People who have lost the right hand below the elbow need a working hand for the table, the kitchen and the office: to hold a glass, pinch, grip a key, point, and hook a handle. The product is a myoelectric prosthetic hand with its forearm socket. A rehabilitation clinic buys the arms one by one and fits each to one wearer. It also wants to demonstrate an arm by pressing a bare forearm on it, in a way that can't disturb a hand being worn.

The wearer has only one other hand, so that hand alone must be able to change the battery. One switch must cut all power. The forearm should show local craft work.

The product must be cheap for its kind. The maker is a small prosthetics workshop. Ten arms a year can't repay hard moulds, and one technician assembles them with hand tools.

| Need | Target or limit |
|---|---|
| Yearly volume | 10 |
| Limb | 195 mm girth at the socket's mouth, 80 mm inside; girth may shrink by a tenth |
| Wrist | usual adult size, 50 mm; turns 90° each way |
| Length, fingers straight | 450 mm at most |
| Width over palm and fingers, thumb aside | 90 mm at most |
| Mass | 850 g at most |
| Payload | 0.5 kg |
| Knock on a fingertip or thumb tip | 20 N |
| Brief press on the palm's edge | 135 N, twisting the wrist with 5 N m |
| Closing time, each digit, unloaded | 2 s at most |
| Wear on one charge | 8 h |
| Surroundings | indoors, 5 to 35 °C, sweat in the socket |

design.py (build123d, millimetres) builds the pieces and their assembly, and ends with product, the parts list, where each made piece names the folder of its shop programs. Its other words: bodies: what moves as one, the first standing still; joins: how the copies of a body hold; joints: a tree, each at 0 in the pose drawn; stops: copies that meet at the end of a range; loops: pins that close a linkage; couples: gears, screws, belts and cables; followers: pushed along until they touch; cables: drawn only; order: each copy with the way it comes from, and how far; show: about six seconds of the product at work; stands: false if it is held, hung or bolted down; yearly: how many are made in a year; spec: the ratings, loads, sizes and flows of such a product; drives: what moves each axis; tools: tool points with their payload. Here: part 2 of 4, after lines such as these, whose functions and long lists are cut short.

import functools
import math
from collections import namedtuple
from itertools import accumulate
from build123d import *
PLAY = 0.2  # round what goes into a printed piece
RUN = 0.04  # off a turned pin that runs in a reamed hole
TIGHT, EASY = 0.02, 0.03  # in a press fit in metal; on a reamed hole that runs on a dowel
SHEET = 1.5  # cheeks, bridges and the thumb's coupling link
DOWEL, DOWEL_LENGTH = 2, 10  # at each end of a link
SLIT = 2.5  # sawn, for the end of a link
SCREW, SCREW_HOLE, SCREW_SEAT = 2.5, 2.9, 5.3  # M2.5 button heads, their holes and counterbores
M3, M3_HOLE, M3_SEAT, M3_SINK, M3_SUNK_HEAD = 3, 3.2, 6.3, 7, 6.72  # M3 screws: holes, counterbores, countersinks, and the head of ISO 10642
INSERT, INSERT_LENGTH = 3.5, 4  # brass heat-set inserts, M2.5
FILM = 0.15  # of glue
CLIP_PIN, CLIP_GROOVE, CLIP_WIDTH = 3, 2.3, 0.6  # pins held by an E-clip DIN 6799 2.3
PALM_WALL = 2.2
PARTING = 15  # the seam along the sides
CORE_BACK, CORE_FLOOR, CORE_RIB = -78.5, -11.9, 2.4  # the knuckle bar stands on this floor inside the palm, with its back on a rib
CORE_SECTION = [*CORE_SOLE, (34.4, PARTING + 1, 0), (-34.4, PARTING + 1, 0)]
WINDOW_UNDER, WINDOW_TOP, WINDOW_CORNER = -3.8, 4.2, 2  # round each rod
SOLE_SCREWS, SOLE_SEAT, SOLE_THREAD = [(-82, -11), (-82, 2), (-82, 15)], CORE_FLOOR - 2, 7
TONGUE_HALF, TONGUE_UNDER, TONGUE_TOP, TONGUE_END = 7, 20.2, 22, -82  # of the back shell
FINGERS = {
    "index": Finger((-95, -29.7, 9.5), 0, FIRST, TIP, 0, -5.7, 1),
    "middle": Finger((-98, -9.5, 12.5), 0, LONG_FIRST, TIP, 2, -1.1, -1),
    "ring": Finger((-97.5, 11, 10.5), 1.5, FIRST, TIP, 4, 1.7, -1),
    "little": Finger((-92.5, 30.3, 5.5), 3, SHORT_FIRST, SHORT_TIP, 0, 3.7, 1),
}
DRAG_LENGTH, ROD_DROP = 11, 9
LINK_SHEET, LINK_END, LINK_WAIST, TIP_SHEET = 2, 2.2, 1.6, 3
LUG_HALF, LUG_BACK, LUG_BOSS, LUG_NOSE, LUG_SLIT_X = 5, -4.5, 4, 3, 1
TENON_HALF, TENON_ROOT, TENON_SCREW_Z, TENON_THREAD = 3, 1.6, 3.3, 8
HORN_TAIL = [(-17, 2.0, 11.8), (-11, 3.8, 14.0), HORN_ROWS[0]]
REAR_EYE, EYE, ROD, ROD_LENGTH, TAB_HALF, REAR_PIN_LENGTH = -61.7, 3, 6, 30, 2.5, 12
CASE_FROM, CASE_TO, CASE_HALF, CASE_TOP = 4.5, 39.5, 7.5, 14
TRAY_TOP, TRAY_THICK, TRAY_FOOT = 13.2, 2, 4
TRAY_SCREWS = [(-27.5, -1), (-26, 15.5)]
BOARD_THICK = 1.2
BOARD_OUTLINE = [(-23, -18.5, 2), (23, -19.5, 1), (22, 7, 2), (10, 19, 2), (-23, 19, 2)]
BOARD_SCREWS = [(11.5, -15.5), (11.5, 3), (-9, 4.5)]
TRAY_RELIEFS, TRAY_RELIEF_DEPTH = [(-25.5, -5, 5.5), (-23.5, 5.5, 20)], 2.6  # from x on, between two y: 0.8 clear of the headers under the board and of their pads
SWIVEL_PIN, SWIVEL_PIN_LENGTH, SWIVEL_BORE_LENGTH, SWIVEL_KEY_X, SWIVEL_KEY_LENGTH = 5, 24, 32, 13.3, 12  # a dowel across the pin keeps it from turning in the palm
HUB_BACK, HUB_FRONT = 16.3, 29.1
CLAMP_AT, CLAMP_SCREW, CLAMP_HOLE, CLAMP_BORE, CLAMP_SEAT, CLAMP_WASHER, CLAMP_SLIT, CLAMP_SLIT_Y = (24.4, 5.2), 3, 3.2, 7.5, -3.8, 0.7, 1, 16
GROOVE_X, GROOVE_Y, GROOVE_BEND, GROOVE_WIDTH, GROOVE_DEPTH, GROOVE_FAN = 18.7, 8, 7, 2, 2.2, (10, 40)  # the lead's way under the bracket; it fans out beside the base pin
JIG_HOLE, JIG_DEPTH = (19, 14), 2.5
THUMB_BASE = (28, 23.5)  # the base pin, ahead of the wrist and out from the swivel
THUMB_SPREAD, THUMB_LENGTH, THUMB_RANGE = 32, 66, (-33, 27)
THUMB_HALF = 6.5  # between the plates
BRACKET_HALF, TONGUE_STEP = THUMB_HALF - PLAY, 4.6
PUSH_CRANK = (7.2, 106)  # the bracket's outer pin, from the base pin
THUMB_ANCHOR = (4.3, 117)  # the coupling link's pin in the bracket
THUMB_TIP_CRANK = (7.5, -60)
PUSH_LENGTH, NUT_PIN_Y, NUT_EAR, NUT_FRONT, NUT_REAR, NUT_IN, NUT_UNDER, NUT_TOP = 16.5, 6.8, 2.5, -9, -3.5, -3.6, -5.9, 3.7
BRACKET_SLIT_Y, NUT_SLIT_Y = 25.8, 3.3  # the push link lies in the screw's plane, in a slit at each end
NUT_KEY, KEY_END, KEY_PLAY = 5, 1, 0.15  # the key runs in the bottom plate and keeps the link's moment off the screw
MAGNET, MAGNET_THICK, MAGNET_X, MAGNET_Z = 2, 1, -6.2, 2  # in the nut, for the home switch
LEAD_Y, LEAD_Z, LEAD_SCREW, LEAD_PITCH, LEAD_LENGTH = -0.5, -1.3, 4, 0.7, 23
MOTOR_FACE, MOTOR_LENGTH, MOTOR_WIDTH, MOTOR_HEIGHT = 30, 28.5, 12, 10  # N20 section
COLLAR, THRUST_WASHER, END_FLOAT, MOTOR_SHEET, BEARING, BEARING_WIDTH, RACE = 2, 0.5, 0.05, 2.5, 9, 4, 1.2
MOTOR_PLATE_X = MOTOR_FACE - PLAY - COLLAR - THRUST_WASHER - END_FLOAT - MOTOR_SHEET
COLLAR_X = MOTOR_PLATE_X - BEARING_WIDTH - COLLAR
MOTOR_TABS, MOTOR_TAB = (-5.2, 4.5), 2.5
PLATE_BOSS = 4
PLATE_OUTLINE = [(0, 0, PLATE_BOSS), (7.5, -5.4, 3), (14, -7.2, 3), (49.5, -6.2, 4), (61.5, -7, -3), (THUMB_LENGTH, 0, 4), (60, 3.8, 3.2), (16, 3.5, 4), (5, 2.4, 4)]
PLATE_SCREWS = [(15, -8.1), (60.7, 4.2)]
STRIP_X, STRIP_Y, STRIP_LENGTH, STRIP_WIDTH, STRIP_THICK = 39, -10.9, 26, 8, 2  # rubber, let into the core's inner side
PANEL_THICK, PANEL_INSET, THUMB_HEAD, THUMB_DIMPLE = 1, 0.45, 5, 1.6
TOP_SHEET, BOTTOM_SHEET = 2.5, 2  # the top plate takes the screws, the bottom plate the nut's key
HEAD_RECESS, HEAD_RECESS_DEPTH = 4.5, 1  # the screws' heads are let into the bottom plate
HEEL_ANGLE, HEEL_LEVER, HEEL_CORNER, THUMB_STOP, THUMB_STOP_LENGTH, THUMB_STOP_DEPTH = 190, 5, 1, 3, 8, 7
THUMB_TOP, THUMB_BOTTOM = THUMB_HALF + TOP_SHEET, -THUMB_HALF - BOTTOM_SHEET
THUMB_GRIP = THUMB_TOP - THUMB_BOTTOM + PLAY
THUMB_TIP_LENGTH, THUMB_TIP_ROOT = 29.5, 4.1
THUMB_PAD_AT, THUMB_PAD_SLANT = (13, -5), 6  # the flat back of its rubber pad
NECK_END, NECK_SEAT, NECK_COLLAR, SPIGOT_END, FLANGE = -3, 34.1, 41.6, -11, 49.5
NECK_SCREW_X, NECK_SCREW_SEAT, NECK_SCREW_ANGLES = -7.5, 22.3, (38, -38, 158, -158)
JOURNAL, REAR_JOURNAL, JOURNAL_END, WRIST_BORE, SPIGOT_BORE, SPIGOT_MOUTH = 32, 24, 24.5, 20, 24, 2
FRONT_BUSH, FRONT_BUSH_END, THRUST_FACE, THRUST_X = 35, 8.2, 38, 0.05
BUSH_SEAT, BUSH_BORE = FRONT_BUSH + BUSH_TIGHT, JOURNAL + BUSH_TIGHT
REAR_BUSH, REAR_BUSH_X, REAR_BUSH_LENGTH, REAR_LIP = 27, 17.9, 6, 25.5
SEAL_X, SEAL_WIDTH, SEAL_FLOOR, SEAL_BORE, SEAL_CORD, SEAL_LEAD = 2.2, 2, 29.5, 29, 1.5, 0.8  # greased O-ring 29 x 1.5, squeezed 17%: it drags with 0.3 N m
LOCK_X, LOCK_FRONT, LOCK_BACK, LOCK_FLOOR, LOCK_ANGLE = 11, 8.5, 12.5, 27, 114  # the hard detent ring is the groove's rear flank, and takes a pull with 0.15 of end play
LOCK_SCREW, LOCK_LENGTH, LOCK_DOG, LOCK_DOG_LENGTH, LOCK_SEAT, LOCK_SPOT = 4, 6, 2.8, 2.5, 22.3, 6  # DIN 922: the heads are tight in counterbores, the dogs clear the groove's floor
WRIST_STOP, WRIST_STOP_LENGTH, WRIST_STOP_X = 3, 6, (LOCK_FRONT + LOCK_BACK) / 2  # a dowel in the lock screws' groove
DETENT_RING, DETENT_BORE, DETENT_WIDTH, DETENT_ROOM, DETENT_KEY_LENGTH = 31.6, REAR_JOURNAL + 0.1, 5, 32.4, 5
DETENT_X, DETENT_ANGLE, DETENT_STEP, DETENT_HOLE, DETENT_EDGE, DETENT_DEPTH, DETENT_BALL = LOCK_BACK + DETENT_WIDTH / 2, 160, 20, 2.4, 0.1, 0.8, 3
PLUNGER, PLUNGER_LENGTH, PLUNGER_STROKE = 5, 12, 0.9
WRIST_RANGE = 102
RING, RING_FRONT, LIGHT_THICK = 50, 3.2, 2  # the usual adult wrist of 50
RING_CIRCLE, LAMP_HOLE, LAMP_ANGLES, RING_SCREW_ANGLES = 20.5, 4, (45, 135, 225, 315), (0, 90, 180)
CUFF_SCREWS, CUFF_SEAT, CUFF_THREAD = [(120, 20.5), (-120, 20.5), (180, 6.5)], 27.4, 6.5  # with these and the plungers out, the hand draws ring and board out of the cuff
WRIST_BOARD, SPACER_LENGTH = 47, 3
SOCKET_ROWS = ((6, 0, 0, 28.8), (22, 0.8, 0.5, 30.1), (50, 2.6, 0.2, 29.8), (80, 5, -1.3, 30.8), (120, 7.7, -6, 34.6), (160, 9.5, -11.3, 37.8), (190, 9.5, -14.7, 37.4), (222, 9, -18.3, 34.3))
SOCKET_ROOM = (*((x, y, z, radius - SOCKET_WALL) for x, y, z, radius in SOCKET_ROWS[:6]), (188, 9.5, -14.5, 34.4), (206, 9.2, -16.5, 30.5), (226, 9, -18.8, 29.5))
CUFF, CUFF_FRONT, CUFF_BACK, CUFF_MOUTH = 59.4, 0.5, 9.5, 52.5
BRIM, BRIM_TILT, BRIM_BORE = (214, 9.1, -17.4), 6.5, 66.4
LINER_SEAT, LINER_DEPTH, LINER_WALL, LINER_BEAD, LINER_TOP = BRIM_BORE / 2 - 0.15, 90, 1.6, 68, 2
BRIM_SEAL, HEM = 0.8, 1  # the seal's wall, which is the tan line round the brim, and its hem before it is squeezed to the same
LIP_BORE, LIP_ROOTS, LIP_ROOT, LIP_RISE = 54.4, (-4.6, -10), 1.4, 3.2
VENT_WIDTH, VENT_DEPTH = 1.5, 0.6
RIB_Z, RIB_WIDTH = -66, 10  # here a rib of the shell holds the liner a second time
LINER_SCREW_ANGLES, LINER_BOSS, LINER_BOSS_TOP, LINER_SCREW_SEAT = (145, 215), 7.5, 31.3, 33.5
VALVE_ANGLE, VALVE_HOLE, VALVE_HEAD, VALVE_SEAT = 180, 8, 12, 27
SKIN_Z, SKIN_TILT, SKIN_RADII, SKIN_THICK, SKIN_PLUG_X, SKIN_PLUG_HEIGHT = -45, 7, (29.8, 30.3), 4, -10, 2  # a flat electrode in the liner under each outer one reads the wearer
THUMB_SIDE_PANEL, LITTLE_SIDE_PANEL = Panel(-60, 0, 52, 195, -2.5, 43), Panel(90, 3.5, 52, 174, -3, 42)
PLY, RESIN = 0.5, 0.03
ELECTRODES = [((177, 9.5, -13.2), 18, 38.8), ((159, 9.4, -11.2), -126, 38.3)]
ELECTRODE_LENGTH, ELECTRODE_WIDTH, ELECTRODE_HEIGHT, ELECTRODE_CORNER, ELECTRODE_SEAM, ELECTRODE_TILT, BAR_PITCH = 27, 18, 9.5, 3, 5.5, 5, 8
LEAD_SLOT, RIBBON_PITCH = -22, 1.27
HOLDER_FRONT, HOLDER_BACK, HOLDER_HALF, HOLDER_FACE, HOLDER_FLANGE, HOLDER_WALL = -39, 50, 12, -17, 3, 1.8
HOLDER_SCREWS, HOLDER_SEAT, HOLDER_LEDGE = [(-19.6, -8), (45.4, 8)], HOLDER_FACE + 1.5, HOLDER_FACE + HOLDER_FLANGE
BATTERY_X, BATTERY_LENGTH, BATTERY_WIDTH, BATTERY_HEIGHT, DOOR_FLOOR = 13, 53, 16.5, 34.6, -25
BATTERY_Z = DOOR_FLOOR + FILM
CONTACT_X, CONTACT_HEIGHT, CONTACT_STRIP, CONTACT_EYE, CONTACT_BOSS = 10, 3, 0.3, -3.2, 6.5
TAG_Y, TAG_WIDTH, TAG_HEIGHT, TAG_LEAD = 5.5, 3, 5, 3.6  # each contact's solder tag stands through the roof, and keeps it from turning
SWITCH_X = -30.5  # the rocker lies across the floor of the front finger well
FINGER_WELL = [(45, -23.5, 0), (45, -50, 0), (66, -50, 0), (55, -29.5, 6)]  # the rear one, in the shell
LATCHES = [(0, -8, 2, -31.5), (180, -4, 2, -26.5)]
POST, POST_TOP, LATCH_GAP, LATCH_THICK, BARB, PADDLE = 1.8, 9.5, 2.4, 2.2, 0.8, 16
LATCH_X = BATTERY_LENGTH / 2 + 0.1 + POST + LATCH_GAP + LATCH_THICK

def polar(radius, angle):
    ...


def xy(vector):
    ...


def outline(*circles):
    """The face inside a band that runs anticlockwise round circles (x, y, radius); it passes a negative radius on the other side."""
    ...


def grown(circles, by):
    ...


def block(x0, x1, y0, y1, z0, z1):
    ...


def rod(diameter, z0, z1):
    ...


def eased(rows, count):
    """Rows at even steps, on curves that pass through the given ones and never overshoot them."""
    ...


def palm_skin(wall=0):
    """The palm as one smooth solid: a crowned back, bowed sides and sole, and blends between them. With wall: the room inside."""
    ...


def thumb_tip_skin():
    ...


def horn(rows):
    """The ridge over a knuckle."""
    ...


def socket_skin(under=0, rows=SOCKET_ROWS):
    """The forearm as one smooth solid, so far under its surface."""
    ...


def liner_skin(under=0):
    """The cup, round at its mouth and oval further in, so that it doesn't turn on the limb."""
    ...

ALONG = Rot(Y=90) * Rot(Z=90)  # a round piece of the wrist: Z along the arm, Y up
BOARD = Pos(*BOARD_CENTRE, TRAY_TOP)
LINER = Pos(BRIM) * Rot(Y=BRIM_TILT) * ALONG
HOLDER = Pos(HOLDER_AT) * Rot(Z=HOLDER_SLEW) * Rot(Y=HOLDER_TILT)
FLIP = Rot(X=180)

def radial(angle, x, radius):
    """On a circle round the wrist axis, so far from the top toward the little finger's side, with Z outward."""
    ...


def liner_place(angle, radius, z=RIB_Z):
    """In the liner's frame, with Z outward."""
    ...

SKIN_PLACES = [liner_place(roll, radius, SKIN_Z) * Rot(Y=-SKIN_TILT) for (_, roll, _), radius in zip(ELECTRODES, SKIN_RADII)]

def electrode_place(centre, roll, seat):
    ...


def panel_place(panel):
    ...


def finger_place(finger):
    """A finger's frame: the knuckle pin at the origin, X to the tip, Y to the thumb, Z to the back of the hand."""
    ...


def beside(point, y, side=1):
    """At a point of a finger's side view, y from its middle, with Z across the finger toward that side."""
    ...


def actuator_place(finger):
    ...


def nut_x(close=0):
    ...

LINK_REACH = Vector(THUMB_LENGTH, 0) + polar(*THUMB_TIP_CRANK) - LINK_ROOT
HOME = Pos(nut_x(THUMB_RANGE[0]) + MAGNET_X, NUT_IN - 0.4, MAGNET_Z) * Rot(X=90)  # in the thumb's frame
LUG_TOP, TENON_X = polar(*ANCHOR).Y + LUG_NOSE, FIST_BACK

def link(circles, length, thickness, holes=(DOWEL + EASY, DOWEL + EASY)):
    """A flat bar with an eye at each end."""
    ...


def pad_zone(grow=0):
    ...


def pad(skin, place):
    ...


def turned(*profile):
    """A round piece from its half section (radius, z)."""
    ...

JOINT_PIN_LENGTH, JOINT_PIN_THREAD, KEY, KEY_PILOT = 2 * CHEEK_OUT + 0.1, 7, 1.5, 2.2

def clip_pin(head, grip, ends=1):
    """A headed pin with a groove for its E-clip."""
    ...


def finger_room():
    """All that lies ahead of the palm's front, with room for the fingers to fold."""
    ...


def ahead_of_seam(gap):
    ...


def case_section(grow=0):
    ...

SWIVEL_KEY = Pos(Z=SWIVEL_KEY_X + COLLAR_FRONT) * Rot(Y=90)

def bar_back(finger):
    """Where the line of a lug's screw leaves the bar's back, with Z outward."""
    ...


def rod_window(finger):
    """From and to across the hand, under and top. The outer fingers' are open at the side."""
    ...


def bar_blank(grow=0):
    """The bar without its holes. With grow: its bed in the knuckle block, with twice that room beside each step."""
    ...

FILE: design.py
def make_knuckle_bar():
    """The four lugs are screwed to it, metal on metal, and it spreads their loads over the palm's whole front."""
    with BuildPart() as bar:
        add(bar_blank())
        with BuildSketch(Plane.YZ.offset(CORE_BACK)):
            for y0, y1, z0, z1 in map(rod_window, FINGERS.values()):
                with Locations((y0, z0)):
                    RectangleRounded(y1 - y0, z1 - z0, WINDOW_CORNER, align=Align.MIN)
        extrude(amount=-10, mode=Mode.SUBTRACT)
        with Locations(*map(bar_back, FINGERS.values())):
            CounterSinkHole(M3_HOLE / 2, M3_SINK / 2, depth=10, counter_sink_angle=90)
        with Locations(*((x, y, CORE_FLOOR) for x, y in SOLE_SCREWS)):
            add(rod(M3, 0, SOLE_THREAD), mode=Mode.SUBTRACT)
            add(rod(2.5, 0, SOLE_THREAD + 1), mode=Mode.SUBTRACT)
    return bar.part


def mortise():
    """Its mouth flares to lead the tenon in, and to clear the tenon's round root."""
    half, top = TENON_HALF + 0.1, LUG_TOP + 0.1
    rows = [(TENON_X - PLAY, half, -0.1, top), (LUG_BACK - TENON_ROOT, half, -0.1, top), (LUG_BACK + 0.1, half + PLAY, -TENON_ROOT - PLAY, top + 0.3)]
    return Solid.make_loft([Wire.make_polygon([(x, -y, z0), (x, y, z0), (x, y, z1), (x, -y, z1)]) for x, y, z0, z1 in rows], ruled=True)


@functools.cache
def make_knuckle_block():
    """It is bonded over the knuckle bar, and its mortises keep the lugs upright."""
    with BuildPart() as knuckles:
        add(palm_skin())
        add(ahead_of_seam(0), mode=Mode.INTERSECT)
        split(bisect_by=Plane.XY.offset(PARTING), keep=Keep.TOP)
        add(palm_skin(PALM_WALL) & block(CORE_BACK, -60, -50, 50, -50, 50), mode=Mode.SUBTRACT)
        with BuildSketch(Plane.YZ.offset(CORE_BACK)):
            add(outline(*CORE_SECTION))
        extrude(amount=-19)
        add(finger_room(), mode=Mode.SUBTRACT)
        for finger in FINGERS.values():
            with Locations(finger_place(finger)):
                add(horn(HORN_TAIL) & block(finger.knuckle[0] - CORE_BACK + 0.7, 0, -6, 6, PARTING - finger.knuckle[2], 20))
                add(mortise(), mode=Mode.SUBTRACT)
            add(block(-100, CORE_BACK, *rod_window(finger)), mode=Mode.SUBTRACT)
        add(bar_blank(FILM), mode=Mode.SUBTRACT)
        add(block(TONGUE_END - 1, CORE_BACK + 1, -TONGUE_HALF - 0.3, TONGUE_HALF + 0.3, TONGUE_UNDER - 0.5, TONGUE_TOP + 0.1), mode=Mode.SUBTRACT)
    return knuckles.part


def make_board_tray():
    """It carries the control board, and its pads hold the actuators down in their beds."""
    under = TRAY_TOP - TRAY_THICK
    with BuildPart() as tray:
        with BuildSketch(Plane.XY.offset(under)):
            add(outline((-61, -13.5, 2), (-37, -15.5, 0), (-37, -27, 0), (-32, -25, 2), (-28, -12, 3.5), (-28, 19, 3.5), (-31, 24, 2.3), (-61, 24, 2)))
        extrude(amount=TRAY_THICK)
        for finger in FINGERS.values():
            top = TRAY_TOP - 1 - finger.knuckle[2] + ROD_DROP
            with Locations(actuator_place(finger)):
                add(block(-1.5, 3.4, -2.2, 2.2, EYE + 0.05, top))
        with Locations(*TRAY_SCREWS):
            add(rod(7.8, TRAY_FOOT, TRAY_TOP))
            add(rod(SCREW_HOLE, 0, TRAY_TOP), mode=Mode.SUBTRACT)
            add(rod(SCREW_SEAT, TRAY_FOOT + 2, TRAY_TOP), mode=Mode.SUBTRACT)
        with Locations(*(BOARD * Pos(x, y) for x, y in BOARD_SCREWS)):
            add(rod(7, -INSERT_LENGTH, 0))
            add(rod(INSERT, -INSERT_LENGTH, 0), mode=Mode.SUBTRACT)
        for x, y0, y1 in TRAY_RELIEFS:
            add(block(x, 0, y0, y1, TRAY_TOP - TRAY_RELIEF_DEPTH, TRAY_TOP), mode=Mode.SUBTRACT)
    return tray.part


def make_control_board():
    with BuildPart() as board:
        with BuildSketch():
            add(outline(*BOARD_OUTLINE))
            with Locations(*BOARD_SCREWS):
                Circle(2.7 / 2, mode=Mode.SUBTRACT)
        extrude(amount=BOARD_THICK)
    return board.part


# ---- Thumb

BRACKET_OUTLINE = [(HUB_BACK + 1, -3.5, 1), (HUB_FRONT - 1, -3.5, 1), (HUB_FRONT + 2.5, 10.5, -2.5), (33.3, 16.5, 2), (*THUMB_BASE, 4.3), (*xy(Vector(THUMB_BASE) + polar(*PUSH_CRANK)), 2.7), (17.3, 14.5, 2), (HUB_BACK - 2.5, 7.5, -2.5)]
BRACKET_DOWELS = [xy(Vector(THUMB_BASE) + polar(*crank)) for crank in (THUMB_ANCHOR, PUSH_CRANK)]
GROOVE_CENTRE = Vector(GROOVE_X + GROOVE_BEND, GROOVE_Y)
HEEL = polar(PLATE_BOSS - HEEL_CORNER, HEEL_ANGLE) + polar(HEEL_LEVER + HEEL_CORNER / 2, HEEL_ANGLE - 90)
HEEL_OPEN = HEEL_ANGLE + THUMB_SPREAD - THUMB_RANGE[0]
THUMB_STOP_AT = xy(Vector(THUMB_BASE) + polar(PLATE_BOSS + THUMB_STOP / 2, HEEL_OPEN) + polar(HEEL_LEVER, HEEL_OPEN - 90))


def lead_groove():
    inner, outer = GROOVE_BEND - GROOVE_WIDTH / 2, GROOVE_BEND + GROOVE_WIDTH / 2
    mouth = [(*xy(GROOVE_CENTRE + polar(radius, angle + 90) + polar(20, angle)), 0) for radius, angle in zip((inner, outer), GROOVE_FAN)]
    return outline((GROOVE_CENTRE.X - outer, -6, 0), (GROOVE_CENTRE.X - inner, -6, 0), (*xy(GROOVE_CENTRE), -inner), *mouth, (*xy(GROOVE_CENTRE), outer))


def make_thumb_bracket():
    with BuildPart() as bracket:
        with BuildSketch():
            add(outline(*BRACKET_OUTLINE))
            with Locations(THUMB_BASE):
                Circle(CLIP_PIN / 2, mode=Mode.SUBTRACT)
            with Locations(*BRACKET_DOWELS):
                Circle((DOWEL - TIGHT) / 2, mode=Mode.SUBTRACT)
        extrude(amount=BRACKET_HALF, both=True)
        add(block(0, 50, THUMB_BASE[1], 50, TONGUE_STEP, BRACKET_HALF), mode=Mode.SUBTRACT)  # step for the coupling link
        add(block(0, 50, BRACKET_SLIT_Y, 50, LEAD_Z - SLIT / 2, LEAD_Z + SLIT / 2), mode=Mode.SUBTRACT)
        with Locations(Rot(Y=90)):
            add(rod(SWIVEL_PIN, 0, 50), mode=Mode.SUBTRACT)
        add(block(0, 50, -10, CLAMP_SLIT_Y, -CLAMP_SLIT / 2, CLAMP_SLIT / 2), mode=Mode.SUBTRACT)
        with Locations(CLAMP_AT):
            add(rod(CLAMP_SCREW, 0, BRACKET_HALF), mode=Mode.SUBTRACT)
            add(rod(CLAMP_HOLE, -BRACKET_HALF, 0), mode=Mode.SUBTRACT)
            add(rod(CLAMP_BORE, -BRACKET_HALF, CLAMP_SEAT), mode=Mode.SUBTRACT)
        add(Pos(JIG_HOLE) * rod(DOWEL, BRACKET_HALF - JIG_DEPTH, BRACKET_HALF), mode=Mode.SUBTRACT)
        add(Pos(*THUMB_STOP_AT, -BRACKET_HALF) * rod(THUMB_STOP - TIGHT, 0, THUMB_STOP_DEPTH), mode=Mode.SUBTRACT)
        with BuildSketch(Plane.XY.offset(-BRACKET_HALF)):
            add(lead_groove())
        extrude(amount=GROOVE_DEPTH, mode=Mode.SUBTRACT)
    return bracket.part


def thumb_plate(circles, thickness, screw_hole):
    with BuildPart() as plate:
        with BuildSketch():
            add(outline(*circles))
            with Locations((0, 0), (THUMB_LENGTH, 0)):
                Circle(CLIP_PIN / 2, mode=Mode.SUBTRACT)
            with Locations(*PLATE_SCREWS):
                Circle(screw_hole / 2, mode=Mode.SUBTRACT)
            with Locations(*((MOTOR_PLATE_X + MOTOR_SHEET / 2, y) for y in MOTOR_TABS)):  # windows for the motor plate's tabs
                Rectangle(MOTOR_SHEET + KEY_PLAY, MOTOR_TAB + KEY_PLAY, mode=Mode.SUBTRACT)
        extrude(amount=thickness)
    return plate.part


def make_thumb_top_plate():
    return thumb_plate(PLATE_OUTLINE, TOP_SHEET, 2)  # tapped M2


def bottom_plate_blank():
    """A slot guides the nut's key; the heel under the bracket is the stop at the open end."""
    closed, opened = nut_x(THUMB_RANGE[1]) + NUT_FRONT, nut_x(THUMB_RANGE[0]) + KEY_END
    with BuildPart() as plate:
        add(thumb_plate([*PLATE_OUTLINE[:-1], (*xy(HEEL), HEEL_CORNER)], BOTTOM_SHEET, 2.2))
        with BuildSketch():
            with Locations(((closed + opened) / 2, LEAD_Y)):
                Rectangle(opened - closed + 2 * PLAY, NUT_KEY + KEY_PLAY)
        extrude(amount=BOTTOM_SHEET, mode=Mode.SUBTRACT)
    return plate.part


def make_thumb_bottom_plate():
    with BuildPart() as plate:
        add(bottom_plate_blank())
        with BuildSketch():  # each screw's seat runs out at the nearer edge
            with Locations(*((x, y + math.copysign(HEAD_RECESS / 2, y)) for x, y in PLATE_SCREWS)):
                SlotCenterToCenter(HEAD_RECESS, HEAD_RECESS, rotation=90)
        extrude(amount=HEAD_RECESS_DEPTH, mode=Mode.SUBTRACT)
    return plate.part


LEAD_HOLE = 4.3


def make_motor_plate():
    """The screw's thrust goes through the bearing into this plate, and by its four tabs into both side plates; the gearmotor only turns the screw."""
    under, top = THUMB_BOTTOM + 0.1, THUMB_TOP - 0.1
    with BuildPart() as plate:
        with BuildSketch():
            with Locations((sum(MOTOR_TABS) / 2, (NUT_TOP - THUMB_HALF) / 2)):
                Rectangle(MOTOR_TABS[1] - MOTOR_TABS[0], NUT_TOP + THUMB_HALF)
            with Locations(*((y, (under + top) / 2) for y in MOTOR_TABS)):
                Rectangle(MOTOR_TAB, top - under)
            with Locations((LEAD_Y, LEAD_Z)):
                Circle(LEAD_HOLE / 2, mode=Mode.SUBTRACT)
        extrude(amount=MOTOR_SHEET)
    return plate.part


def make_thumb_panel():
    with BuildPart() as panel:
        with BuildSketch():
            add(outline(*grown(PLATE_OUTLINE, -PANEL_INSET)))
            with Locations((0, 0), (THUMB_LENGTH, 0)):
                Circle(THUMB_HEAD / 2 + 0.1, mode=Mode.SUBTRACT)
        extrude(amount=PANEL_THICK)
    return panel.part


def core_outline(bulge):
    return outline((12.5, -9 - bulge * 0.5, 1.5), (16.5, -8 - bulge * 0.6, 3), (31, -30.6 - bulge * 0.6, -20), (52, -6.6 - bulge * 0.5, 4), (60, -3, 1), (*PLATE_SCREWS[1], 2.2), (12, 6, 1))


def make_thumb_core():
    """It spaces the plates and keeps the motor from turning, but leaves it free along the screw; its inner side is the thumb's pad."""
    side, top = MOTOR_WIDTH / 2 + 0.15, NUT_TOP + 0.15
    with BuildPart() as core:
        add(Solid.make_loft([core_outline(bulge).outer_wire().moved(Pos(Z=z)) for z, bulge in ((-THUMB_HALF, 0), (0, 3.4), (THUMB_HALF, 0))]))
        add(block(MOTOR_FACE - 0.3, MOTOR_FACE + MOTOR_LENGTH + 0.3, LEAD_Y - side, LEAD_Y + side, -7, top), mode=Mode.SUBTRACT)
        add(block(0, MOTOR_PLATE_X, NUT_IN - 0.3, 12, -7, top), mode=Mode.SUBTRACT)
        add(block(COLLAR_X - PLAY, MOTOR_FACE, LEAD_Y - BEARING / 2 - PLAY, LEAD_Y + BEARING / 2 + PLAY, -7, top), mode=Mode.SUBTRACT)  # room for the bearing and its collars
        with Locations(*((MOTOR_PLATE_X + MOTOR_SHEET / 2, y) for y in MOTOR_TABS)):
            Box(MOTOR_SHEET + 2 * PLAY, MOTOR_TAB + PLAY, 3 * THUMB_HALF, mode=Mode.SUBTRACT)
        with BuildSketch(Plane.XY.offset(-7)):  # the lead's slack bows up and down in this slot
            Polygon((9, -6.4), (15.2, -6.3), (19.5, -8.5), (54, -8.5), (57.5, -6.4), (57.5, -5), (26, -5), (26, -6.6), (20, -6.6), (15.6, -4.7), (9, -4.7), align=None)
        extrude(amount=7 + top, mode=Mode.SUBTRACT)
        add(HOME * block(-2.1, 2.1, -1.6, top - MAGNET_Z, -1, 1.6), mode=Mode.SUBTRACT)  # seat of the home switch
        add(STRIP * strip(0.1), mode=Mode.SUBTRACT)
        with Locations((THUMB_LENGTH, 0)):
            add(rod(2 * THUMB_TIP_ROOT + 0.6, -7, 7), mode=Mode.SUBTRACT)
        with BuildSketch(Plane.XY.offset(TONGUE_STEP)):  # way for the coupling link
            add(outline((0, 3.8, 2.6), (52, -6, 6.3), (70, -6, 6.3)))
            with Locations((38, -4)):
                Rectangle(32, 16, align=(Align.MIN, Align.MAX))
        extrude(amount=3, mode=Mode.SUBTRACT)
        with Locations(*PLATE_SCREWS):
            add(rod(2.2, -7, 7), mode=Mode.SUBTRACT)
    return core.part


STRIP = Pos(STRIP_X, STRIP_Y) * Rot(X=90)
THUMB_PAD = Pos(THUMB_PAD_AT) * Rot(Z=THUMB_PAD_SLANT) * Rot(X=90)


def strip(grow=0):
    with BuildPart() as rubber:
        with BuildSketch():
            RectangleRounded(STRIP_LENGTH + 2 * grow, STRIP_WIDTH + 2 * grow, 2)
        extrude(amount=STRIP_THICK + grow)
    return rubber.part


def make_thumb_strip():
    return strip()


def make_thumb_pad():
    return pad(thumb_tip_skin(), THUMB_PAD)


def make_thumb_tip():
    crank = xy(polar(*THUMB_TIP_CRANK))
    with BuildPart() as tip:
        add(thumb_tip_skin())
        add(THUMB_PAD * pad_zone(0.1), mode=Mode.SUBTRACT)
        with Locations(Pos(), FLIP):  # it runs between the plates
            add(block(0, 4.8, -12, 12, BRACKET_HALF, 10), mode=Mode.SUBTRACT)
        with BuildSketch():
            add(outline((0, 0, THUMB_TIP_ROOT), (*crank, 2.4), (5, -2, 3)))
        extrude(amount=BRACKET_HALF, both=True)
        with BuildSketch(Plane.XY.offset(TONGUE_STEP)):  # step for the coupling link
            add(outline((-8, -14, 0), (*crank, 3.4), (-8, 4, 0)))
        extrude(amount=5, mode=Mode.SUBTRACT)
        with BuildSketch():
            Circle(CLIP_PIN / 2)
            with Locations(crank):
                Circle(DOWEL / 2)
        extrude(amount=10, both=True, mode=Mode.SUBTRACT)
    return tip.part


def make_thumb_link():
    length = LINK_REACH.length
    return link([(0, 0, 2), (4, -11.6, -10), (length - 32, -21.8, -20), (length - 15, -1.8, 3), (length, 0, 2.9), (length - 7, 6.5, -5)], length, SHEET)


def make_push_link():
    return link([(0, 0, LINK_END), (PUSH_LENGTH, 0, LINK_END)], PUSH_LENGTH, LINK_SHEET)


KEY_UNDER, KEY_TOP, RELIEF_Y, RELIEF_CORNER = THUMB_BOTTOM + 0.1, LEAD_Z - BEARING / 2 - PLAY, NUT_PIN_Y - NUT_EAR, 1.5
NUT_OUTLINE = [(NUT_FRONT, NUT_IN, 0), (KEY_END, NUT_IN, 0), (KEY_END + 2.2, LEAD_Y + NUT_KEY / 2, -2.2), (0, NUT_PIN_Y, NUT_EAR), (NUT_FRONT + 1, 2.3, 1)]
MAGNET_SEAT = Pos(MAGNET_X, NUT_IN, MAGNET_Z) * Rot(X=-90)


def make_thumb_nut():
    """Its key slides in the bottom plate; its ear stands out at the thumb's outer edge. Both pass the bearing as the thumb opens."""
    with BuildPart() as nut:
        with BuildSketch(Plane.XY.offset(NUT_UNDER)):
            add(outline(*NUT_OUTLINE))
        extrude(amount=NUT_TOP - NUT_UNDER)
        add(block(NUT_FRONT, KEY_END, LEAD_Y - NUT_KEY / 2, LEAD_Y + NUT_KEY / 2, KEY_UNDER, NUT_UNDER))
        with BuildSketch(Plane.XY.offset(KEY_TOP)):
            with Locations((NUT_REAR, RELIEF_Y)):
                RectangleRounded(12, 12, RELIEF_CORNER, align=(Align.MIN, Align.MAX))
        extrude(amount=NUT_TOP - KEY_TOP, mode=Mode.SUBTRACT)
        add(MAGNET_SEAT * rod(MAGNET + 0.1, 0, MAGNET_THICK), mode=Mode.SUBTRACT)
        add(block(-10, 10, NUT_SLIT_Y, 12, LEAD_Z - SLIT / 2, LEAD_Z + SLIT / 2), mode=Mode.SUBTRACT)
        with Locations((0, NUT_PIN_Y)):
            add(rod(DOWEL - TIGHT, -7, 7), mode=Mode.SUBTRACT)
        with Locations(Pos(0, LEAD_Y, LEAD_Z) * Rot(Y=90)):
            add(rod(LEAD_SCREW, -10, 10), mode=Mode.SUBTRACT)
    return nut.part


def make_thumb_pin():
    with BuildPart() as pin:
        add(clip_pin(THUMB_HEAD, THUMB_GRIP))
        add(turned((0, 1), (0, 1 - THUMB_DIMPLE / 2), (THUMB_DIMPLE / 2, 1)), mode=Mode.SUBTRACT)
    return pin.part


def make_swivel_pin():
    with BuildPart() as pin:
        add(rod(SWIVEL_PIN - EASY, 0, SWIVEL_PIN_LENGTH))
        chamfer(pin.edges().filter_by(GeomType.CIRCLE), 0.3)
        add(SWIVEL_KEY * rod(DOWEL - TIGHT, -SWIVEL_PIN, SWIVEL_PIN), mode=Mode.SUBTRACT)
    return pin.part


# ---- Wrist

LEAD_IN = 0.5
SPIGOT, HUB_JOURNAL, HUB_REAR = NECK_SEAT - 0.1, JOURNAL - 0.06, REAR_JOURNAL - RUN
FIRST_DETENT = DETENT_ANGLE - WRIST_RANGE // DETENT_STEP * DETENT_STEP
DETENT_ANGLES = range(FIRST_DETENT, 361 - FIRST_DETENT, DETENT_STEP)
BALL_CIRCLE = DETENT_RING / 2 - DETENT_EDGE + math.sqrt(DETENT_BALL**2 - DETENT_HOLE**2) / 2  # a ball's centre as it sits in a hole
# Diameter and x: the hub from its rear end to its flange, and the socket ring's bore from its front
HUB_STEPS = [(HUB_REAR - 2 * LEAD_IN, JOURNAL_END), (HUB_REAR, JOURNAL_END - LEAD_IN), (HUB_REAR, LOCK_BACK), (LOCK_FLOOR, LOCK_BACK), (LOCK_FLOOR, LOCK_FRONT),
             (HUB_JOURNAL - 0.6, LOCK_FRONT), (HUB_JOURNAL, LOCK_FRONT - 0.3), (HUB_JOURNAL, 0), (FLANGE - 2 * LEAD_IN, 0)]
RING_STEPS = [(FRONT_BUSH + 2 * LEAD_IN, RING_FRONT), (FRONT_BUSH, RING_FRONT + LEAD_IN), (FRONT_BUSH, FRONT_BUSH_END + 0.1), (DETENT_ROOM, FRONT_BUSH_END + 0.1), (DETENT_ROOM, REAR_BUSH_X), (REAR_BUSH + 2 * LEAD_IN, REAR_BUSH_X),
              (REAR_BUSH, REAR_BUSH_X + LEAD_IN), (REAR_BUSH, REAR_BUSH_X + REAR_BUSH_LENGTH), (REAR_LIP, REAR_BUSH_X + REAR_BUSH_LENGTH)]


def radii(steps):
    return [(diameter / 2, x) for diameter, x in steps]


def make_wrist_hub():
    """The hand's half of the wrist; its flange is the bright ring."""
    spigot, flange, bore = SPIGOT / 2, FLANGE / 2, WRIST_BORE / 2
    with BuildPart() as hub:
        add(turned((SPIGOT_BORE / 2, SPIGOT_END + SPIGOT_MOUTH), (SPIGOT_BORE / 2 + SPIGOT_MOUTH, SPIGOT_END), (spigot - LEAD_IN, SPIGOT_END), (spigot, SPIGOT_END + LEAD_IN), (spigot, NECK_END),
                   (flange - LEAD_IN, NECK_END), (flange, NECK_END + LEAD_IN), (flange, -LEAD_IN), *radii(HUB_STEPS[::-1]),
                   (bore + LEAD_IN, JOURNAL_END), (bore, JOURNAL_END - LEAD_IN), (bore, NECK_END + (SPIGOT_BORE - WRIST_BORE) / 2), (SPIGOT_BORE / 2, NECK_END)))
        add(rod(FLANGE, SEAL_X - SEAL_WIDTH / 2, SEAL_X + SEAL_WIDTH / 2) - rod(SEAL_FLOOR, 0, JOURNAL_END), mode=Mode.SUBTRACT)
        with Locations(*(ALONG.inverse() * radial(angle, NECK_SCREW_X, 0) for angle in NECK_SCREW_ANGLES)):
            add(rod(SCREW, 10, flange), mode=Mode.SUBTRACT)
        for x, pin in ((WRIST_STOP_X, WRIST_STOP), (DETENT_X, DOWEL)):
            add(ALONG.inverse() * radial(0, x, 0) * rod(pin - TIGHT, 5, flange), mode=Mode.SUBTRACT)
    return hub.part


def make_detent_ring():
    """Hardened to 52 HRC, and bonded and pinned on the hub. It stands clear of the socket ring, so neither balls nor dogs run on a bearing face."""
    radius = DETENT_HOLE / 2
    with BuildPart() as ring:
        add(sleeve(DETENT_RING, DETENT_BORE, LOCK_BACK, LOCK_BACK + DETENT_WIDTH))
        for rims, size in ((0, LEAD_IN), (-1, PLAY)):
            chamfer(ring.edges().filter_by(GeomType.CIRCLE).group_by(SortBy.RADIUS)[rims], size)
        with Locations(*(ALONG.inverse() * radial(angle, DETENT_X, DETENT_RING / 2) for angle in DETENT_ANGLES)):
            add(turned((0, -DETENT_DEPTH - 0.6 * radius), (radius, -DETENT_DEPTH), (radius, -DETENT_EDGE), (radius + 2 * DETENT_EDGE, DETENT_EDGE), (0, DETENT_EDGE)), mode=Mode.SUBTRACT)
        add(ALONG.inverse() * radial(0, DETENT_X, 0) * rod(DOWEL + 0.1, 5, DETENT_RING), mode=Mode.SUBTRACT)
    return ring.part


def make_wrist_bush():
    """The front bearing; its flange is the wrist's thrust face, and its mouth leads the O-ring in."""
    bore, seat = BUSH_BORE / 2, BUSH_SEAT / 2
    return turned((bore, THRUST_X + SEAL_LEAD), (bore + SEAL_LEAD, THRUST_X), (THRUST_FACE / 2, THRUST_X), (THRUST_FACE / 2, RING_FRONT), (seat, RING_FRONT), (seat, FRONT_BUSH_END - 0.3), (seat - 0.3, FRONT_BUSH_END), (bore, FRONT_BUSH_END))


RING_THREAD = 7

def make_socket_ring():
    """The socket's half of the wrist: it holds both bushes in line, and carries the wrist board."""
    with BuildPart() as ring:
        add(rod(RING, RING_FRONT, JOURNAL_END))
        chamfer(ring.edges().filter_by(GeomType.CIRCLE), LEAD_IN)
        add(turned((0, RING_FRONT), *radii(RING_STEPS), (REAR_LIP / 2, JOURNAL_END), (0, JOURNAL_END)), mode=Mode.SUBTRACT)
        with Locations(*(polar(RING_CIRCLE, angle) for angle in LAMP_ANGLES)):
            add(rod(LAMP_HOLE, 0, JOURNAL_END), mode=Mode.SUBTRACT)
        with Locations(*(polar(RING_CIRCLE, angle) for angle in RING_SCREW_ANGLES)):
            add(rod(SCREW, JOURNAL_END - RING_THREAD, JOURNAL_END), mode=Mode.SUBTRACT)
            add(rod(2.05, JOURNAL_END - RING_THREAD - 1.5, JOURNAL_END), mode=Mode.SUBTRACT)
        with Locations(*(ALONG.inverse() * radial(side * LOCK_ANGLE, LOCK_X, 0) for side in (1, -1))):
            add(rod(LOCK_SCREW, 10, RING), mode=Mode.SUBTRACT)
            add(rod(LOCK_SPOT, LOCK_SEAT, RING), mode=Mode.SUBTRACT)
        with Locations(*(ALONG.inverse() * radial(side * DETENT_ANGLE, DETENT_X, 0) for side in (1, -1))):
            add(rod(PLUNGER, 10, RING), mode=Mode.SUBTRACT)
        with Locations(*(ALONG.inverse() * radial(angle, x, RING / 2) for angle, x in CUFF_SCREWS)):
            add(rod(M3, -CUFF_THREAD, 0), mode=Mode.SUBTRACT)
            add(rod(2.5, -15, 0), mode=Mode.SUBTRACT)
    return ring.part


def make_light_ring():
    with BuildPart() as ring:
        with BuildSketch():
            Circle(RING / 2 - 0.1)
            Circle(THRUST_FACE / 2 + PLAY, mode=Mode.SUBTRACT)
        extrude(amount=LIGHT_THICK)
    return ring.part


def make_wrist_board():
    with BuildPart() as board:
        with BuildSketch():
            Circle(WRIST_BOARD / 2)
            with Locations(*(polar(RING_CIRCLE, angle) for angle in RING_SCREW_ANGLES)):
                Circle(2.7 / 2, mode=Mode.SUBTRACT)
        extrude(amount=BOARD_THICK)
    return board.part


# ---- Socket


def panel_zone(panel):
    return block(panel.start, panel.end, panel.middle - panel.width / 2, panel.middle + panel.width / 2, 0, 70)


def panel_bed(panel):
    """A wedge from the socket's middle past the panel's edges, so that the sides of its bed are square to the skin."""
    sections = []
    for *centre, radius in eased(SOCKET_ROWS, 16):
        middle = (panel_place(panel).inverse() * Pos(*centre)).position
        edges = [panel.middle - middle.Y + side * (panel.width / 2 + PLY + 0.1) for side in (-1, 1)]
        sections.append(Wire.make_polygon([middle, *(middle + Vector(0, y, math.sqrt(radius**2 - y**2)) * 2 for y in edges)]))
    return Solid.make_loft(sections) & block(panel.start - PLAY, panel.end + PLAY, -90, 90, -50, 90)


BAY = (BATTERY_LENGTH / 2 + 0.3, BATTERY_WIDTH / 2 + 0.3, BATTERY_Z + BATTERY_HEIGHT + CONTACT_HEIGHT)  # half length, half width, roof


def liner_rib():
    """It has slots for the liner's bosses and for the electrodes' leads."""
    with BuildPart() as rib:
        add(rod(80, RIB_Z - RIB_WIDTH / 2, RIB_Z + RIB_WIDTH / 2))
        add(liner_skin(-PLAY), mode=Mode.SUBTRACT)
        for angle, width, floor in (*((angle, LINER_BOSS, LINER_BOSS_TOP + 0.05) for angle in LINER_SCREW_ANGLES), (VALVE_ANGLE, VALVE_HEAD, 40), *((roll, 7, 40) for _, roll, _ in ELECTRODES)):
            add(liner_place(angle, 0) * block(-RIB_WIDTH, RIB_WIDTH, -width / 2 - PLAY, width / 2 + PLAY, 0, floor), mode=Mode.SUBTRACT)
    return rib.part


def holder_recess(grow=0):
    """The holder lies deep in it, so that there is a well for a finger at each end of the door."""
    half = HOLDER_HALF + PLAY + grow
    with BuildPart() as recess:
        add(block(HOLDER_FRONT - PLAY - grow, HOLDER_BACK + PLAY + grow, -half, half, -50, HOLDER_LEDGE + grow))
        with BuildSketch(Plane.XZ):
            add(outline(*grown(FINGER_WELL, grow)))
        extrude(amount=half, both=True)
    return recess.part


@functools.cache
def make_socket_shell():
    with BuildPart() as shell:
        with Locations(ALONG):
            add(rod(CUFF, CUFF_FRONT, CUFF_BACK))
        fillet(shell.edges().filter_by(GeomType.CIRCLE), 2)
        add(socket_skin())
        split(bisect_by=Plane(LINER), keep=Keep.BOTTOM)
        room = socket_skin(0, SOCKET_ROOM) & block(JOURNAL_END + 2, 240, -60, 60, -70, 60)
        add(room - HOLDER * holder_recess(HOLDER_WALL), mode=Mode.SUBTRACT)
        with Locations(ALONG):  # seat of the socket ring, and the gap that the light comes out of
            add(turned((0, 0), (CUFF_MOUTH / 2, 0), (CUFF_MOUTH / 2, RING_FRONT - 0.5), (RING / 2 + 0.1, RING_FRONT + 1), (RING / 2 + 0.1, JOURNAL_END - 0.6), (RING / 2 - 1, JOURNAL_END + 0.5), (RING / 2 - 1, JOURNAL_END + 3), (0, JOURNAL_END + 3)), mode=Mode.SUBTRACT)
        with Locations(LINER):
            add(rod(BRIM_BORE, -30, 5), mode=Mode.SUBTRACT)
        add(LINER * liner_rib() & socket_skin(1))
        for panel in (THUMB_SIDE_PANEL, LITTLE_SIDE_PANEL):  # the panels lie flush
            add(panel_place(panel) * panel_bed(panel) - socket_skin(PLY + RESIN), mode=Mode.SUBTRACT)
        with Locations(*(electrode_place(*electrode) for electrode in ELECTRODES)):
            add(block(1 - ELECTRODE_LENGTH / 2, ELECTRODE_LENGTH / 2 - 1, -7, 7, -2.6, 0))  # flat seat
            add(block(LEAD_SLOT - 3.6, LEAD_SLOT + 3, -2.2, 2.2, -8, 2), mode=Mode.SUBTRACT)
        with Locations(HOLDER):  # window and ledge for the battery holder
            add(holder_recess(), mode=Mode.SUBTRACT)
            add(block(HOLDER_FRONT + 1.2, HOLDER_BACK - 0.3, 1.2 - HOLDER_HALF, HOLDER_HALF - 1.2, HOLDER_FACE, 0), mode=Mode.SUBTRACT)
        for x, y in HOLDER_SCREWS:  # lugs for its screws
            place = HOLDER * Pos(x, y, HOLDER_LEDGE) * Rot(Z=90 - math.copysign(90, y))
            add(place * block(-3.5, 3.5, -3.5, 30, 0, INSERT_LENGTH + 1) & socket_skin(1))
            add(place * rod(INSERT, 0, INSERT_LENGTH + 1), mode=Mode.SUBTRACT)
        with Locations(*(radial(angle, x, CUFF_SEAT) for angle, x in CUFF_SCREWS)):
            add(rod(M3_HOLE, -5, 0), mode=Mode.SUBTRACT)
            add(rod(M3_SEAT, 0, 6), mode=Mode.SUBTRACT)
        with Locations(*(radial(side * DETENT_ANGLE, DETENT_X, 0) for side in (1, -1))):
            add(rod(PLUNGER + 0.5, 20, 35), mode=Mode.SUBTRACT)
        with Locations(*(LINER * liner_place(angle, LINER_SCREW_SEAT) for angle in LINER_SCREW_ANGLES)):
            add(rod(SCREW_HOLE, -5, 0), mode=Mode.SUBTRACT)
            add(rod(SCREW_SEAT, 0, 6), mode=Mode.SUBTRACT)
        add(LINER * liner_place(VALVE_ANGLE, VALVE_SEAT) * rod(VALVE_HEAD + 2, 0, 15), mode=Mode.SUBTRACT)  # a fingertip reaches the valve here
    return shell.part


def fibre_panel(panel):
    """A ply of water-hyacinth cloth, laid into the shell with resin."""
    with BuildPart() as ply:
        add(panel_place(panel).inverse() * socket_skin())
        add(panel_zone(panel), mode=Mode.INTERSECT)
        add(panel_place(panel).inverse() * socket_skin(PLY), mode=Mode.SUBTRACT)
    return ply.part


def make_fibre_panel():
    return fibre_panel(THUMB_SIDE_PANEL)


def make_short_fibre_panel():
    return fibre_panel(LITTLE_SIDE_PANEL)


def make_inner_socket():
    """The airtight cup that the limb lies in. The limb drives the air out through the valve, to which a groove leads from the cup's end."""
    mouth = LINER_SEAT - LINER_WALL
    with BuildPart() as liner:
        add(liner_skin())
        with Locations(*(liner_place(angle, LINER_BOSS_TOP) for angle in LINER_SCREW_ANGLES)):
            add(rod(LINER_BOSS, -10, 0))
            add(rod(INSERT, -INSERT_LENGTH - 0.5, 0), mode=Mode.SUBTRACT)
        with Locations(liner_place(VALVE_ANGLE, VALVE_SEAT)):
            add(rod(VALVE_HEAD, -8, 0))
            add(rod(VALVE_HOLE, -8, 0), mode=Mode.SUBTRACT)
        add(liner_skin(LINER_WALL), mode=Mode.SUBTRACT)
        add(liner_skin(LINER_WALL - VENT_DEPTH) & liner_place(VALVE_ANGLE, 0) * block(-LINER_DEPTH, 0, -VENT_WIDTH / 2, VENT_WIDTH / 2, 0, 40), mode=Mode.SUBTRACT)
        add(turned((mouth + 0.05, 0), (LINER_SEAT - 0.05, 0), (LINER_SEAT - 0.05, BRIM_SEAL), (LINER_BEAD / 2, BRIM_SEAL), (LINER_BEAD / 2, LINER_TOP), (mouth + 0.05, LINER_TOP)))
        with BuildSketch(*map(Plane, SKIN_PLACES)):
            RectangleRounded(ELECTRODE_LENGTH + PLAY, ELECTRODE_WIDTH + PLAY, ELECTRODE_CORNER)
        extrude(amount=SKIN_THICK + 2, both=True, mode=Mode.SUBTRACT)
    return liner.part


def make_brim_seal():
    """Its hem is turned over the cup's bead, and is squeezed 20% between bead and shell. Two lips stretch 3.8 round the limb, so they stay on the skin when it is pried aside or loses a tenth of its girth.
    They lean toward the elbow, and the outside air presses them on: arm and payload draw 4 kPa, and 10 kPa hold 30 N. The lips are"""
    mouth, bead, tip = LINER_SEAT - LINER_WALL, LINER_BEAD / 2, LIP_BORE / 2
    inside, outside, top = mouth - BRIM_SEAL, bead + BRIM_SEAL, LINER_TOP + BRIM_SEAL
    lips = [point for z in LIP_ROOTS for point in ((inside, z + LIP_ROOT), (tip, z + LIP_RISE + BRIM_SEAL), (tip, z + LIP_RISE), (inside, z))]
    with BuildPart() as seal:
        with BuildSketch(Plane.XZ) as section:
            Polygon((LINER_SEAT, 0), (outside, 0), (outside, top), (inside, top), *lips, (mouth, LIP_ROOTS[-1]), (mouth, LINER_TOP), (bead, LINER_TOP), (bead, HEM), (LINER_SEAT, HEM), align=None)
            fillet(section.vertices().group_by(Axis.Y)[-1], BRIM_SEAL)
        revolve(axis=Axis.Z)
    return seal.part


def latch_place(turn):
    return Pos(BATTERY_X) * Rot(Z=turn)


CONTACTS = [latch_place(turn) * Pos(CONTACT_X, 0, BAY[2]) for turn in (0, 180)]
SWITCH = Pos(SWITCH_X, 0, HOLDER_FACE) * Rot(Z=90) * FLIP


def make_battery_holder():
    length, width, roof = BAY
    catch, room, top = LATCH_X + PLAY, LATCH_X + BARB + 2 * PLAY, POST_TOP + 0.3
    with BuildPart() as holder:
        add(block(HOLDER_FRONT, HOLDER_BACK, -HOLDER_HALF, HOLDER_HALF, HOLDER_FACE, HOLDER_LEDGE))
        add(block(BATTERY_X - length - HOLDER_WALL, BATTERY_X + length + HOLDER_WALL, -width - HOLDER_WALL, width + HOLDER_WALL, HOLDER_FACE, roof + HOLDER_WALL))
        for turn, y0, y1, _ in LATCHES:  # a channel for each latch; its barb catches behind the flange
            with Locations(latch_place(turn)):
                add(block(length, room + HOLDER_WALL, y0 - PLAY - HOLDER_WALL, y1 + PLAY + HOLDER_WALL, HOLDER_FACE, top + HOLDER_WALL))
                add(block(0, catch, y0 - PLAY, y1 + PLAY, HOLDER_FACE, top), mode=Mode.SUBTRACT)
                add(block(0, room, y0 - PLAY, y1 + PLAY, HOLDER_LEDGE, top), mode=Mode.SUBTRACT)
        add(block(BATTERY_X - length, BATTERY_X + length, -width, width, HOLDER_FACE, roof), mode=Mode.SUBTRACT)
        add(SWITCH * block(-9.6, 9.6, -6.45, 6.45, -HOLDER_FLANGE, 0), mode=Mode.SUBTRACT)  # the usual 19.2 x 12.9 cut-out of a snap-in rocker switch
        with Locations(*(place * Pos(CONTACT_EYE) for place in CONTACTS)):  # a boss for each contact's screw, and a slot for its tag
            add(rod(7, 0, CONTACT_BOSS))
            add(rod(INSERT, 0, INSERT_LENGTH + 1.5), mode=Mode.SUBTRACT)
            add(block(-TAG_WIDTH / 2 - PLAY, TAG_WIDTH / 2 + PLAY, TAG_Y - 0.5, TAG_Y + 0.5, 0, HOLDER_WALL), mode=Mode.SUBTRACT)
        with BuildSketch(Plane.YZ.offset(BATTERY_X - length - HOLDER_WALL)):  # each lead is tied to an eye
            with Locations((TAG_Y, roof + TAG_LEAD), (-TAG_Y, roof + TAG_LEAD)):
                RectangleRounded(5, 5, 0.6)
                Circle(1, mode=Mode.SUBTRACT)
        extrude(amount=3)
        with Locations(*((x, y, HOLDER_SEAT) for x, y in HOLDER_SCREWS)):
            add(rod(SCREW_HOLE, 0, 3), mode=Mode.SUBTRACT)
            add(rod(SCREW_SEAT, -3, 0), mode=Mode.SUBTRACT)
    return holder.part


def make_battery_door():
    """The pack is bonded into it. Thumb and finger reach into the wells, pinch its two ribbed paddles with 3 N each, and draw both out for the charger."""
    post, inner, side = BATTERY_LENGTH / 2 + 0.1, LATCH_X - LATCH_THICK, BATTERY_WIDTH / 2 + FILM
    with BuildPart() as door:
        with BuildSketch(Plane(latch_place(0) * Plane.XZ.location)):  # its ends fall back, to leave the paddles their stroke
            Polygon((0, HOLDER_FACE), (0, -50), (post + POST - 5, -50), (post + POST, DOOR_FLOOR), (post + POST, HOLDER_FACE), align=None)
            mirror(about=Plane.YZ)
        extrude(amount=HOLDER_HALF - 0.1, both=True)
        add(block(BATTERY_X - post, BATTERY_X + post, -side, side, DOOR_FLOOR, HOLDER_FACE), mode=Mode.SUBTRACT)
        for turn, y0, y1, grip_z in LATCHES:
            with Locations(latch_place(turn)):
                add(block(inner, LATCH_X, -PADDLE / 2, PADDLE / 2, -50, HOLDER_FACE - 2))
            with Locations(*(latch_place(turn) * beside((LATCH_X, grip_z + 2 * k), 0) for k in range(3))):
                add(rod(1.2, -PADDLE / 2, PADDLE / 2))
            with BuildSketch(Plane(latch_place(turn) * Plane.XZ.offset(-y1).location)):
                Polygon((post, HOLDER_FACE), (inner, HOLDER_FACE), (inner, -50), (LATCH_X, -50), (LATCH_X, HOLDER_LEDGE + 0.05), (LATCH_X + PLAY + BARB, HOLDER_LEDGE + 0.05),
                        (LATCH_X + PLAY + BARB, HOLDER_LEDGE + 0.7), (LATCH_X, HOLDER_LEDGE + 3), (LATCH_X, POST_TOP), (post, POST_TOP), align=None)
                add(outline(*((inner - LATCH_GAP / 2, z, LATCH_GAP / 2) for z in (-40, POST_TOP - 3.5))), mode=Mode.SUBTRACT)
            extrude(amount=y1 - y0)
        add(HOLDER.inverse() * socket_skin(), mode=Mode.INTERSECT)
    return door.part


# ---- Bought parts


def button_screw(length, size=SCREW, head=4.7, height=1.4, key=KEY):
    """ISO 7380."""
    crown = 0.38 * size
    with BuildPart() as screw:
        with BuildSketch(Plane.XZ):
            with BuildLine():
                Polyline((crown, height), (0, height), (0, -length), (crown, -length), (size / 2, 0.12 * size - length), (size / 2, 0), (head / 2, 0), (head / 2, 0.2))
                RadiusArc((head / 2, 0.2), (crown, height), -1.04 * size)
            make_face()
        revolve(axis=Axis.Z)
        with BuildSketch(Plane.XY.offset(height)):
            RegularPolygon(key / 2, 6, major_radius=False)
        extrude(amount=-0.9, mode=Mode.SUBTRACT)
    return screw.part


def m3_screw(length):
    return button_screw(length, M3, 5.7, 1.65, 2)


def sunk_screw(length):
    """ISO 10642 M3."""
    with BuildPart() as screw:
        add(turned((0, 0), (0, -length), (M3 / 2 - 0.3, -length), (M3 / 2, 0.3 - length), (M3 / 2, (M3 - M3_SUNK_HEAD) / 2), (M3_SUNK_HEAD / 2, 0)))
        with BuildSketch():
            RegularPolygon(1, 6, major_radius=False)
        extrude(amount=-1.1, mode=Mode.SUBTRACT)
    return screw.part


def make_plate_screw():
    return turned((0, 1.6), (0, -16), (0.75, -16), (1, -15.75), (1, 0), (2, 0), (2, 0.7), (1.2, 1.6))


def make_collar_nut():
    """ISO 4035 M4."""
    with BuildPart() as nut:
        with BuildSketch():
            RegularPolygon(3.5, 6, major_radius=False)
        extrude(amount=COLLAR)
        add(turned((LEAD_SCREW / 2, 0), (3.45, 0), (4.1, 0.5), (4.1, COLLAR - 0.5), (3.45, COLLAR), (LEAD_SCREW / 2, COLLAR)), mode=Mode.INTERSECT)
    return nut.part


def make_lock_screw():
    """DIN 922 M4."""
    with BuildPart() as screw:
        add(rod(5.5, 0, 2.4))
        add(rod(LOCK_SCREW, -LOCK_LENGTH, 0))
        add(rod(LOCK_DOG, -LOCK_LENGTH - LOCK_DOG_LENGTH, 0))
        chamfer([screw.edges().sort_by(Axis.Z)[k] for k in (0, -1)], 0.3)
        add(block(-3, 3, -0.4, 0.4, 1.2, 3), mode=Mode.SUBTRACT)
    return screw.part


def make_detent_plunger():
    with BuildPart() as body:
        add(rod(PLUNGER, 0, PLUNGER_LENGTH))
        chamfer(body.edges().filter_by(GeomType.CIRCLE), 0.4)
        add(rod(DETENT_BALL + 0.06, 0, DETENT_BALL + 0.1), mode=Mode.SUBTRACT)
        add(block(-3, 3, -0.4, 0.4, PLUNGER_LENGTH - 1.2, PLUNGER_LENGTH), mode=Mode.SUBTRACT)
    return body.part


def make_detent_ball():
    with BuildPart() as ball:
        Sphere(DETENT_BALL / 2)
    return ball.part


def make_suction_valve():
    with BuildPart() as valve:
        add(rod(VALVE_HOLE - 0.1, -2.5, 0))
        add(rod(VALVE_HEAD, 0, 4))
        add(rod(6, 4, 5.5))  # the release button
    return valve.part


def make_skin_electrode():
    """Its bars face the limb; its lead plugs into its back."""
    with BuildPart() as case:
        with BuildSketch():
            RectangleRounded(ELECTRODE_LENGTH, ELECTRODE_WIDTH, ELECTRODE_CORNER)
        extrude(amount=-SKIN_THICK)
        fillet(case.faces().sort_by(Axis.Z)[0].edges(), 0.5)
        with Locations(*(Pos(k * BAR_PITCH, 0, -SKIN_THICK) * FLIP for k in (-1, 0, 1))):
            add(make_electrode_bar())
        add(block(SKIN_PLUG_X, SKIN_PLUG_X + 6, -2.5, 2.5, 0, SKIN_PLUG_HEIGHT))
    return case.part


def sleeve(outside, bore, z0, z1):
    return turned((bore / 2, z0), (outside / 2, z0), (outside / 2, z1), (bore / 2, z1))


def dowel(diameter, length):
    with BuildPart() as pin:
        add(rod(diameter, 0, length))
        chamfer(pin.edges().filter_by(GeomType.CIRCLE), diameter / 10)
    return pin.part


def make_clip():
    with BuildPart() as clip:
        with BuildSketch():
            Circle(3)
            Circle(CLIP_GROOVE / 2, mode=Mode.SUBTRACT)
            Polygon((0, -0.9), (3.2, -1.1), (3.2, 1.1), (0, 0.9), align=None, mode=Mode.SUBTRACT)
        extrude(amount=CLIP_WIDTH)
    return clip.part


def make_wrist_seal():
    with BuildPart() as seal:
        Torus((SEAL_BORE + SEAL_CORD) / 2, SEAL_CORD / 2)
    return seal.part


def make_actuator_case():
    with BuildPart() as case:
        with BuildSketch(Plane.YZ.offset(CASE_FROM)):
            add(case_section())
        extrude(amount=CASE_TO - CASE_FROM)
        with BuildSketch(Plane.XZ):
            add(outline((0, 0, EYE), (CASE_FROM, -EYE, 0), (CASE_FROM, EYE, 0)))
            Circle(EYE / 2, mode=Mode.SUBTRACT)
        extrude(amount=TAB_HALF, both=True)
        with BuildSketch(Plane.YZ.offset(CASE_TO)):
            RectangleRounded(ROD + 0.1, ROD + 0.1, 1)
        extrude(amount=-ROD_LENGTH + 2.5, mode=Mode.SUBTRACT)
    return case.part


def make_actuator_rod():
    with BuildPart() as ram:
        with BuildSketch(Plane.YZ.offset(-ROD_LENGTH)):
            RectangleRounded(ROD, ROD, 1)
        extrude(amount=ROD_LENGTH + ROD / 2)
        with BuildSketch(Plane.XZ):
            add(outline((-ROD_LENGTH, -ROD, 0), (-5, -ROD, 0), (0, 0, ROD / 2 - 0.1), (-5, ROD, 0), (-ROD_LENGTH, ROD, 0)))
            Circle(EYE / 2, mode=Mode.SUBTRACT)
        extrude(amount=ROD, both=True, mode=Mode.INTERSECT)
    return ram.part


def make_thumb_motor():
    with BuildPart() as motor:
        with BuildSketch():
            Rectangle(MOTOR_WIDTH, MOTOR_HEIGHT)
        extrude(amount=-9)  # gearbox
        with BuildSketch(Plane.XY.offset(-9)):
            Circle(MOTOR_WIDTH / 2 - 0.05)
            Rectangle(MOTOR_WIDTH, MOTOR_HEIGHT, mode=Mode.INTERSECT)
        extrude(amount=-15)  # motor
        with BuildSketch(Plane.XY.offset(-24)):
            Rectangle(MOTOR_WIDTH, MOTOR_HEIGHT)
        extrude(amount=24 - MOTOR_LENGTH)  # encoder
        add(rod(3.04, -8, 0), mode=Mode.SUBTRACT)
    return motor.part


def make_thumb_screw():
    return turned((0, -8), (1.5, -8), (1.5, 0.1), (LEAD_SCREW / 2, 0.1), (LEAD_SCREW / 2, LEAD_LENGTH), (0, LEAD_LENGTH))


def make_grip_button():
    with BuildPart() as button:
        add(rod(3.5, 0, 10))
        fillet(button.edges().sort_by(Axis.Z)[-1], 1.2)
        add(block(-3, 3, -3, 3, 0, 3.5))
    return button.part


def side_plug(width, depth, height):
    """A header that lies on the board with its mouth toward +X, and the keyed plug in it."""
    with BuildPart() as plug:
        add(block(-depth / 2, depth / 2, -width / 2, width / 2, 0, height))
        add(block(0, depth / 2 + 2, 0.5 - width / 2, width / 2 - 0.5, 0.2, height - 0.2))
    return plug.part


def top_plug(width, depth, height):
    """An upright header, and the keyed plug in it."""
    with BuildPart() as plug:
        add(block(-width / 2, width / 2, -depth / 2, depth / 2, 0, height - 2))
        add(block(0.5 - width / 2, width / 2 - 0.5, 0.3 - depth / 2, depth / 2 - 0.3, 0, height))
    return plug.part


def make_electrode_case():
    with BuildPart() as case:
        with BuildSketch():
            RectangleRounded(ELECTRODE_LENGTH, ELECTRODE_WIDTH, ELECTRODE_CORNER)
        extrude(amount=ELECTRODE_HEIGHT)
        fillet(case.faces().sort_by(Axis.Z)[-1].edges(), 1.2)
        with BuildSketch(Plane.XY.offset(ELECTRODE_SEAM)):  # the seam under its lid
            Rectangle(2 * ELECTRODE_LENGTH, 2 * ELECTRODE_WIDTH)
            RectangleRounded(ELECTRODE_LENGTH - 0.5, ELECTRODE_WIDTH - 0.5, ELECTRODE_CORNER - 0.25, mode=Mode.SUBTRACT)
        extrude(amount=0.3, mode=Mode.SUBTRACT)
    return case.part


def make_electrode_bar():
    with BuildPart() as bar:
        with BuildSketch():
            RectangleRounded(4.2, 13, 1)
        extrude(amount=0.8)
        chamfer(bar.faces().sort_by(Axis.Z)[-1].edges(), 0.4)
    return bar.part
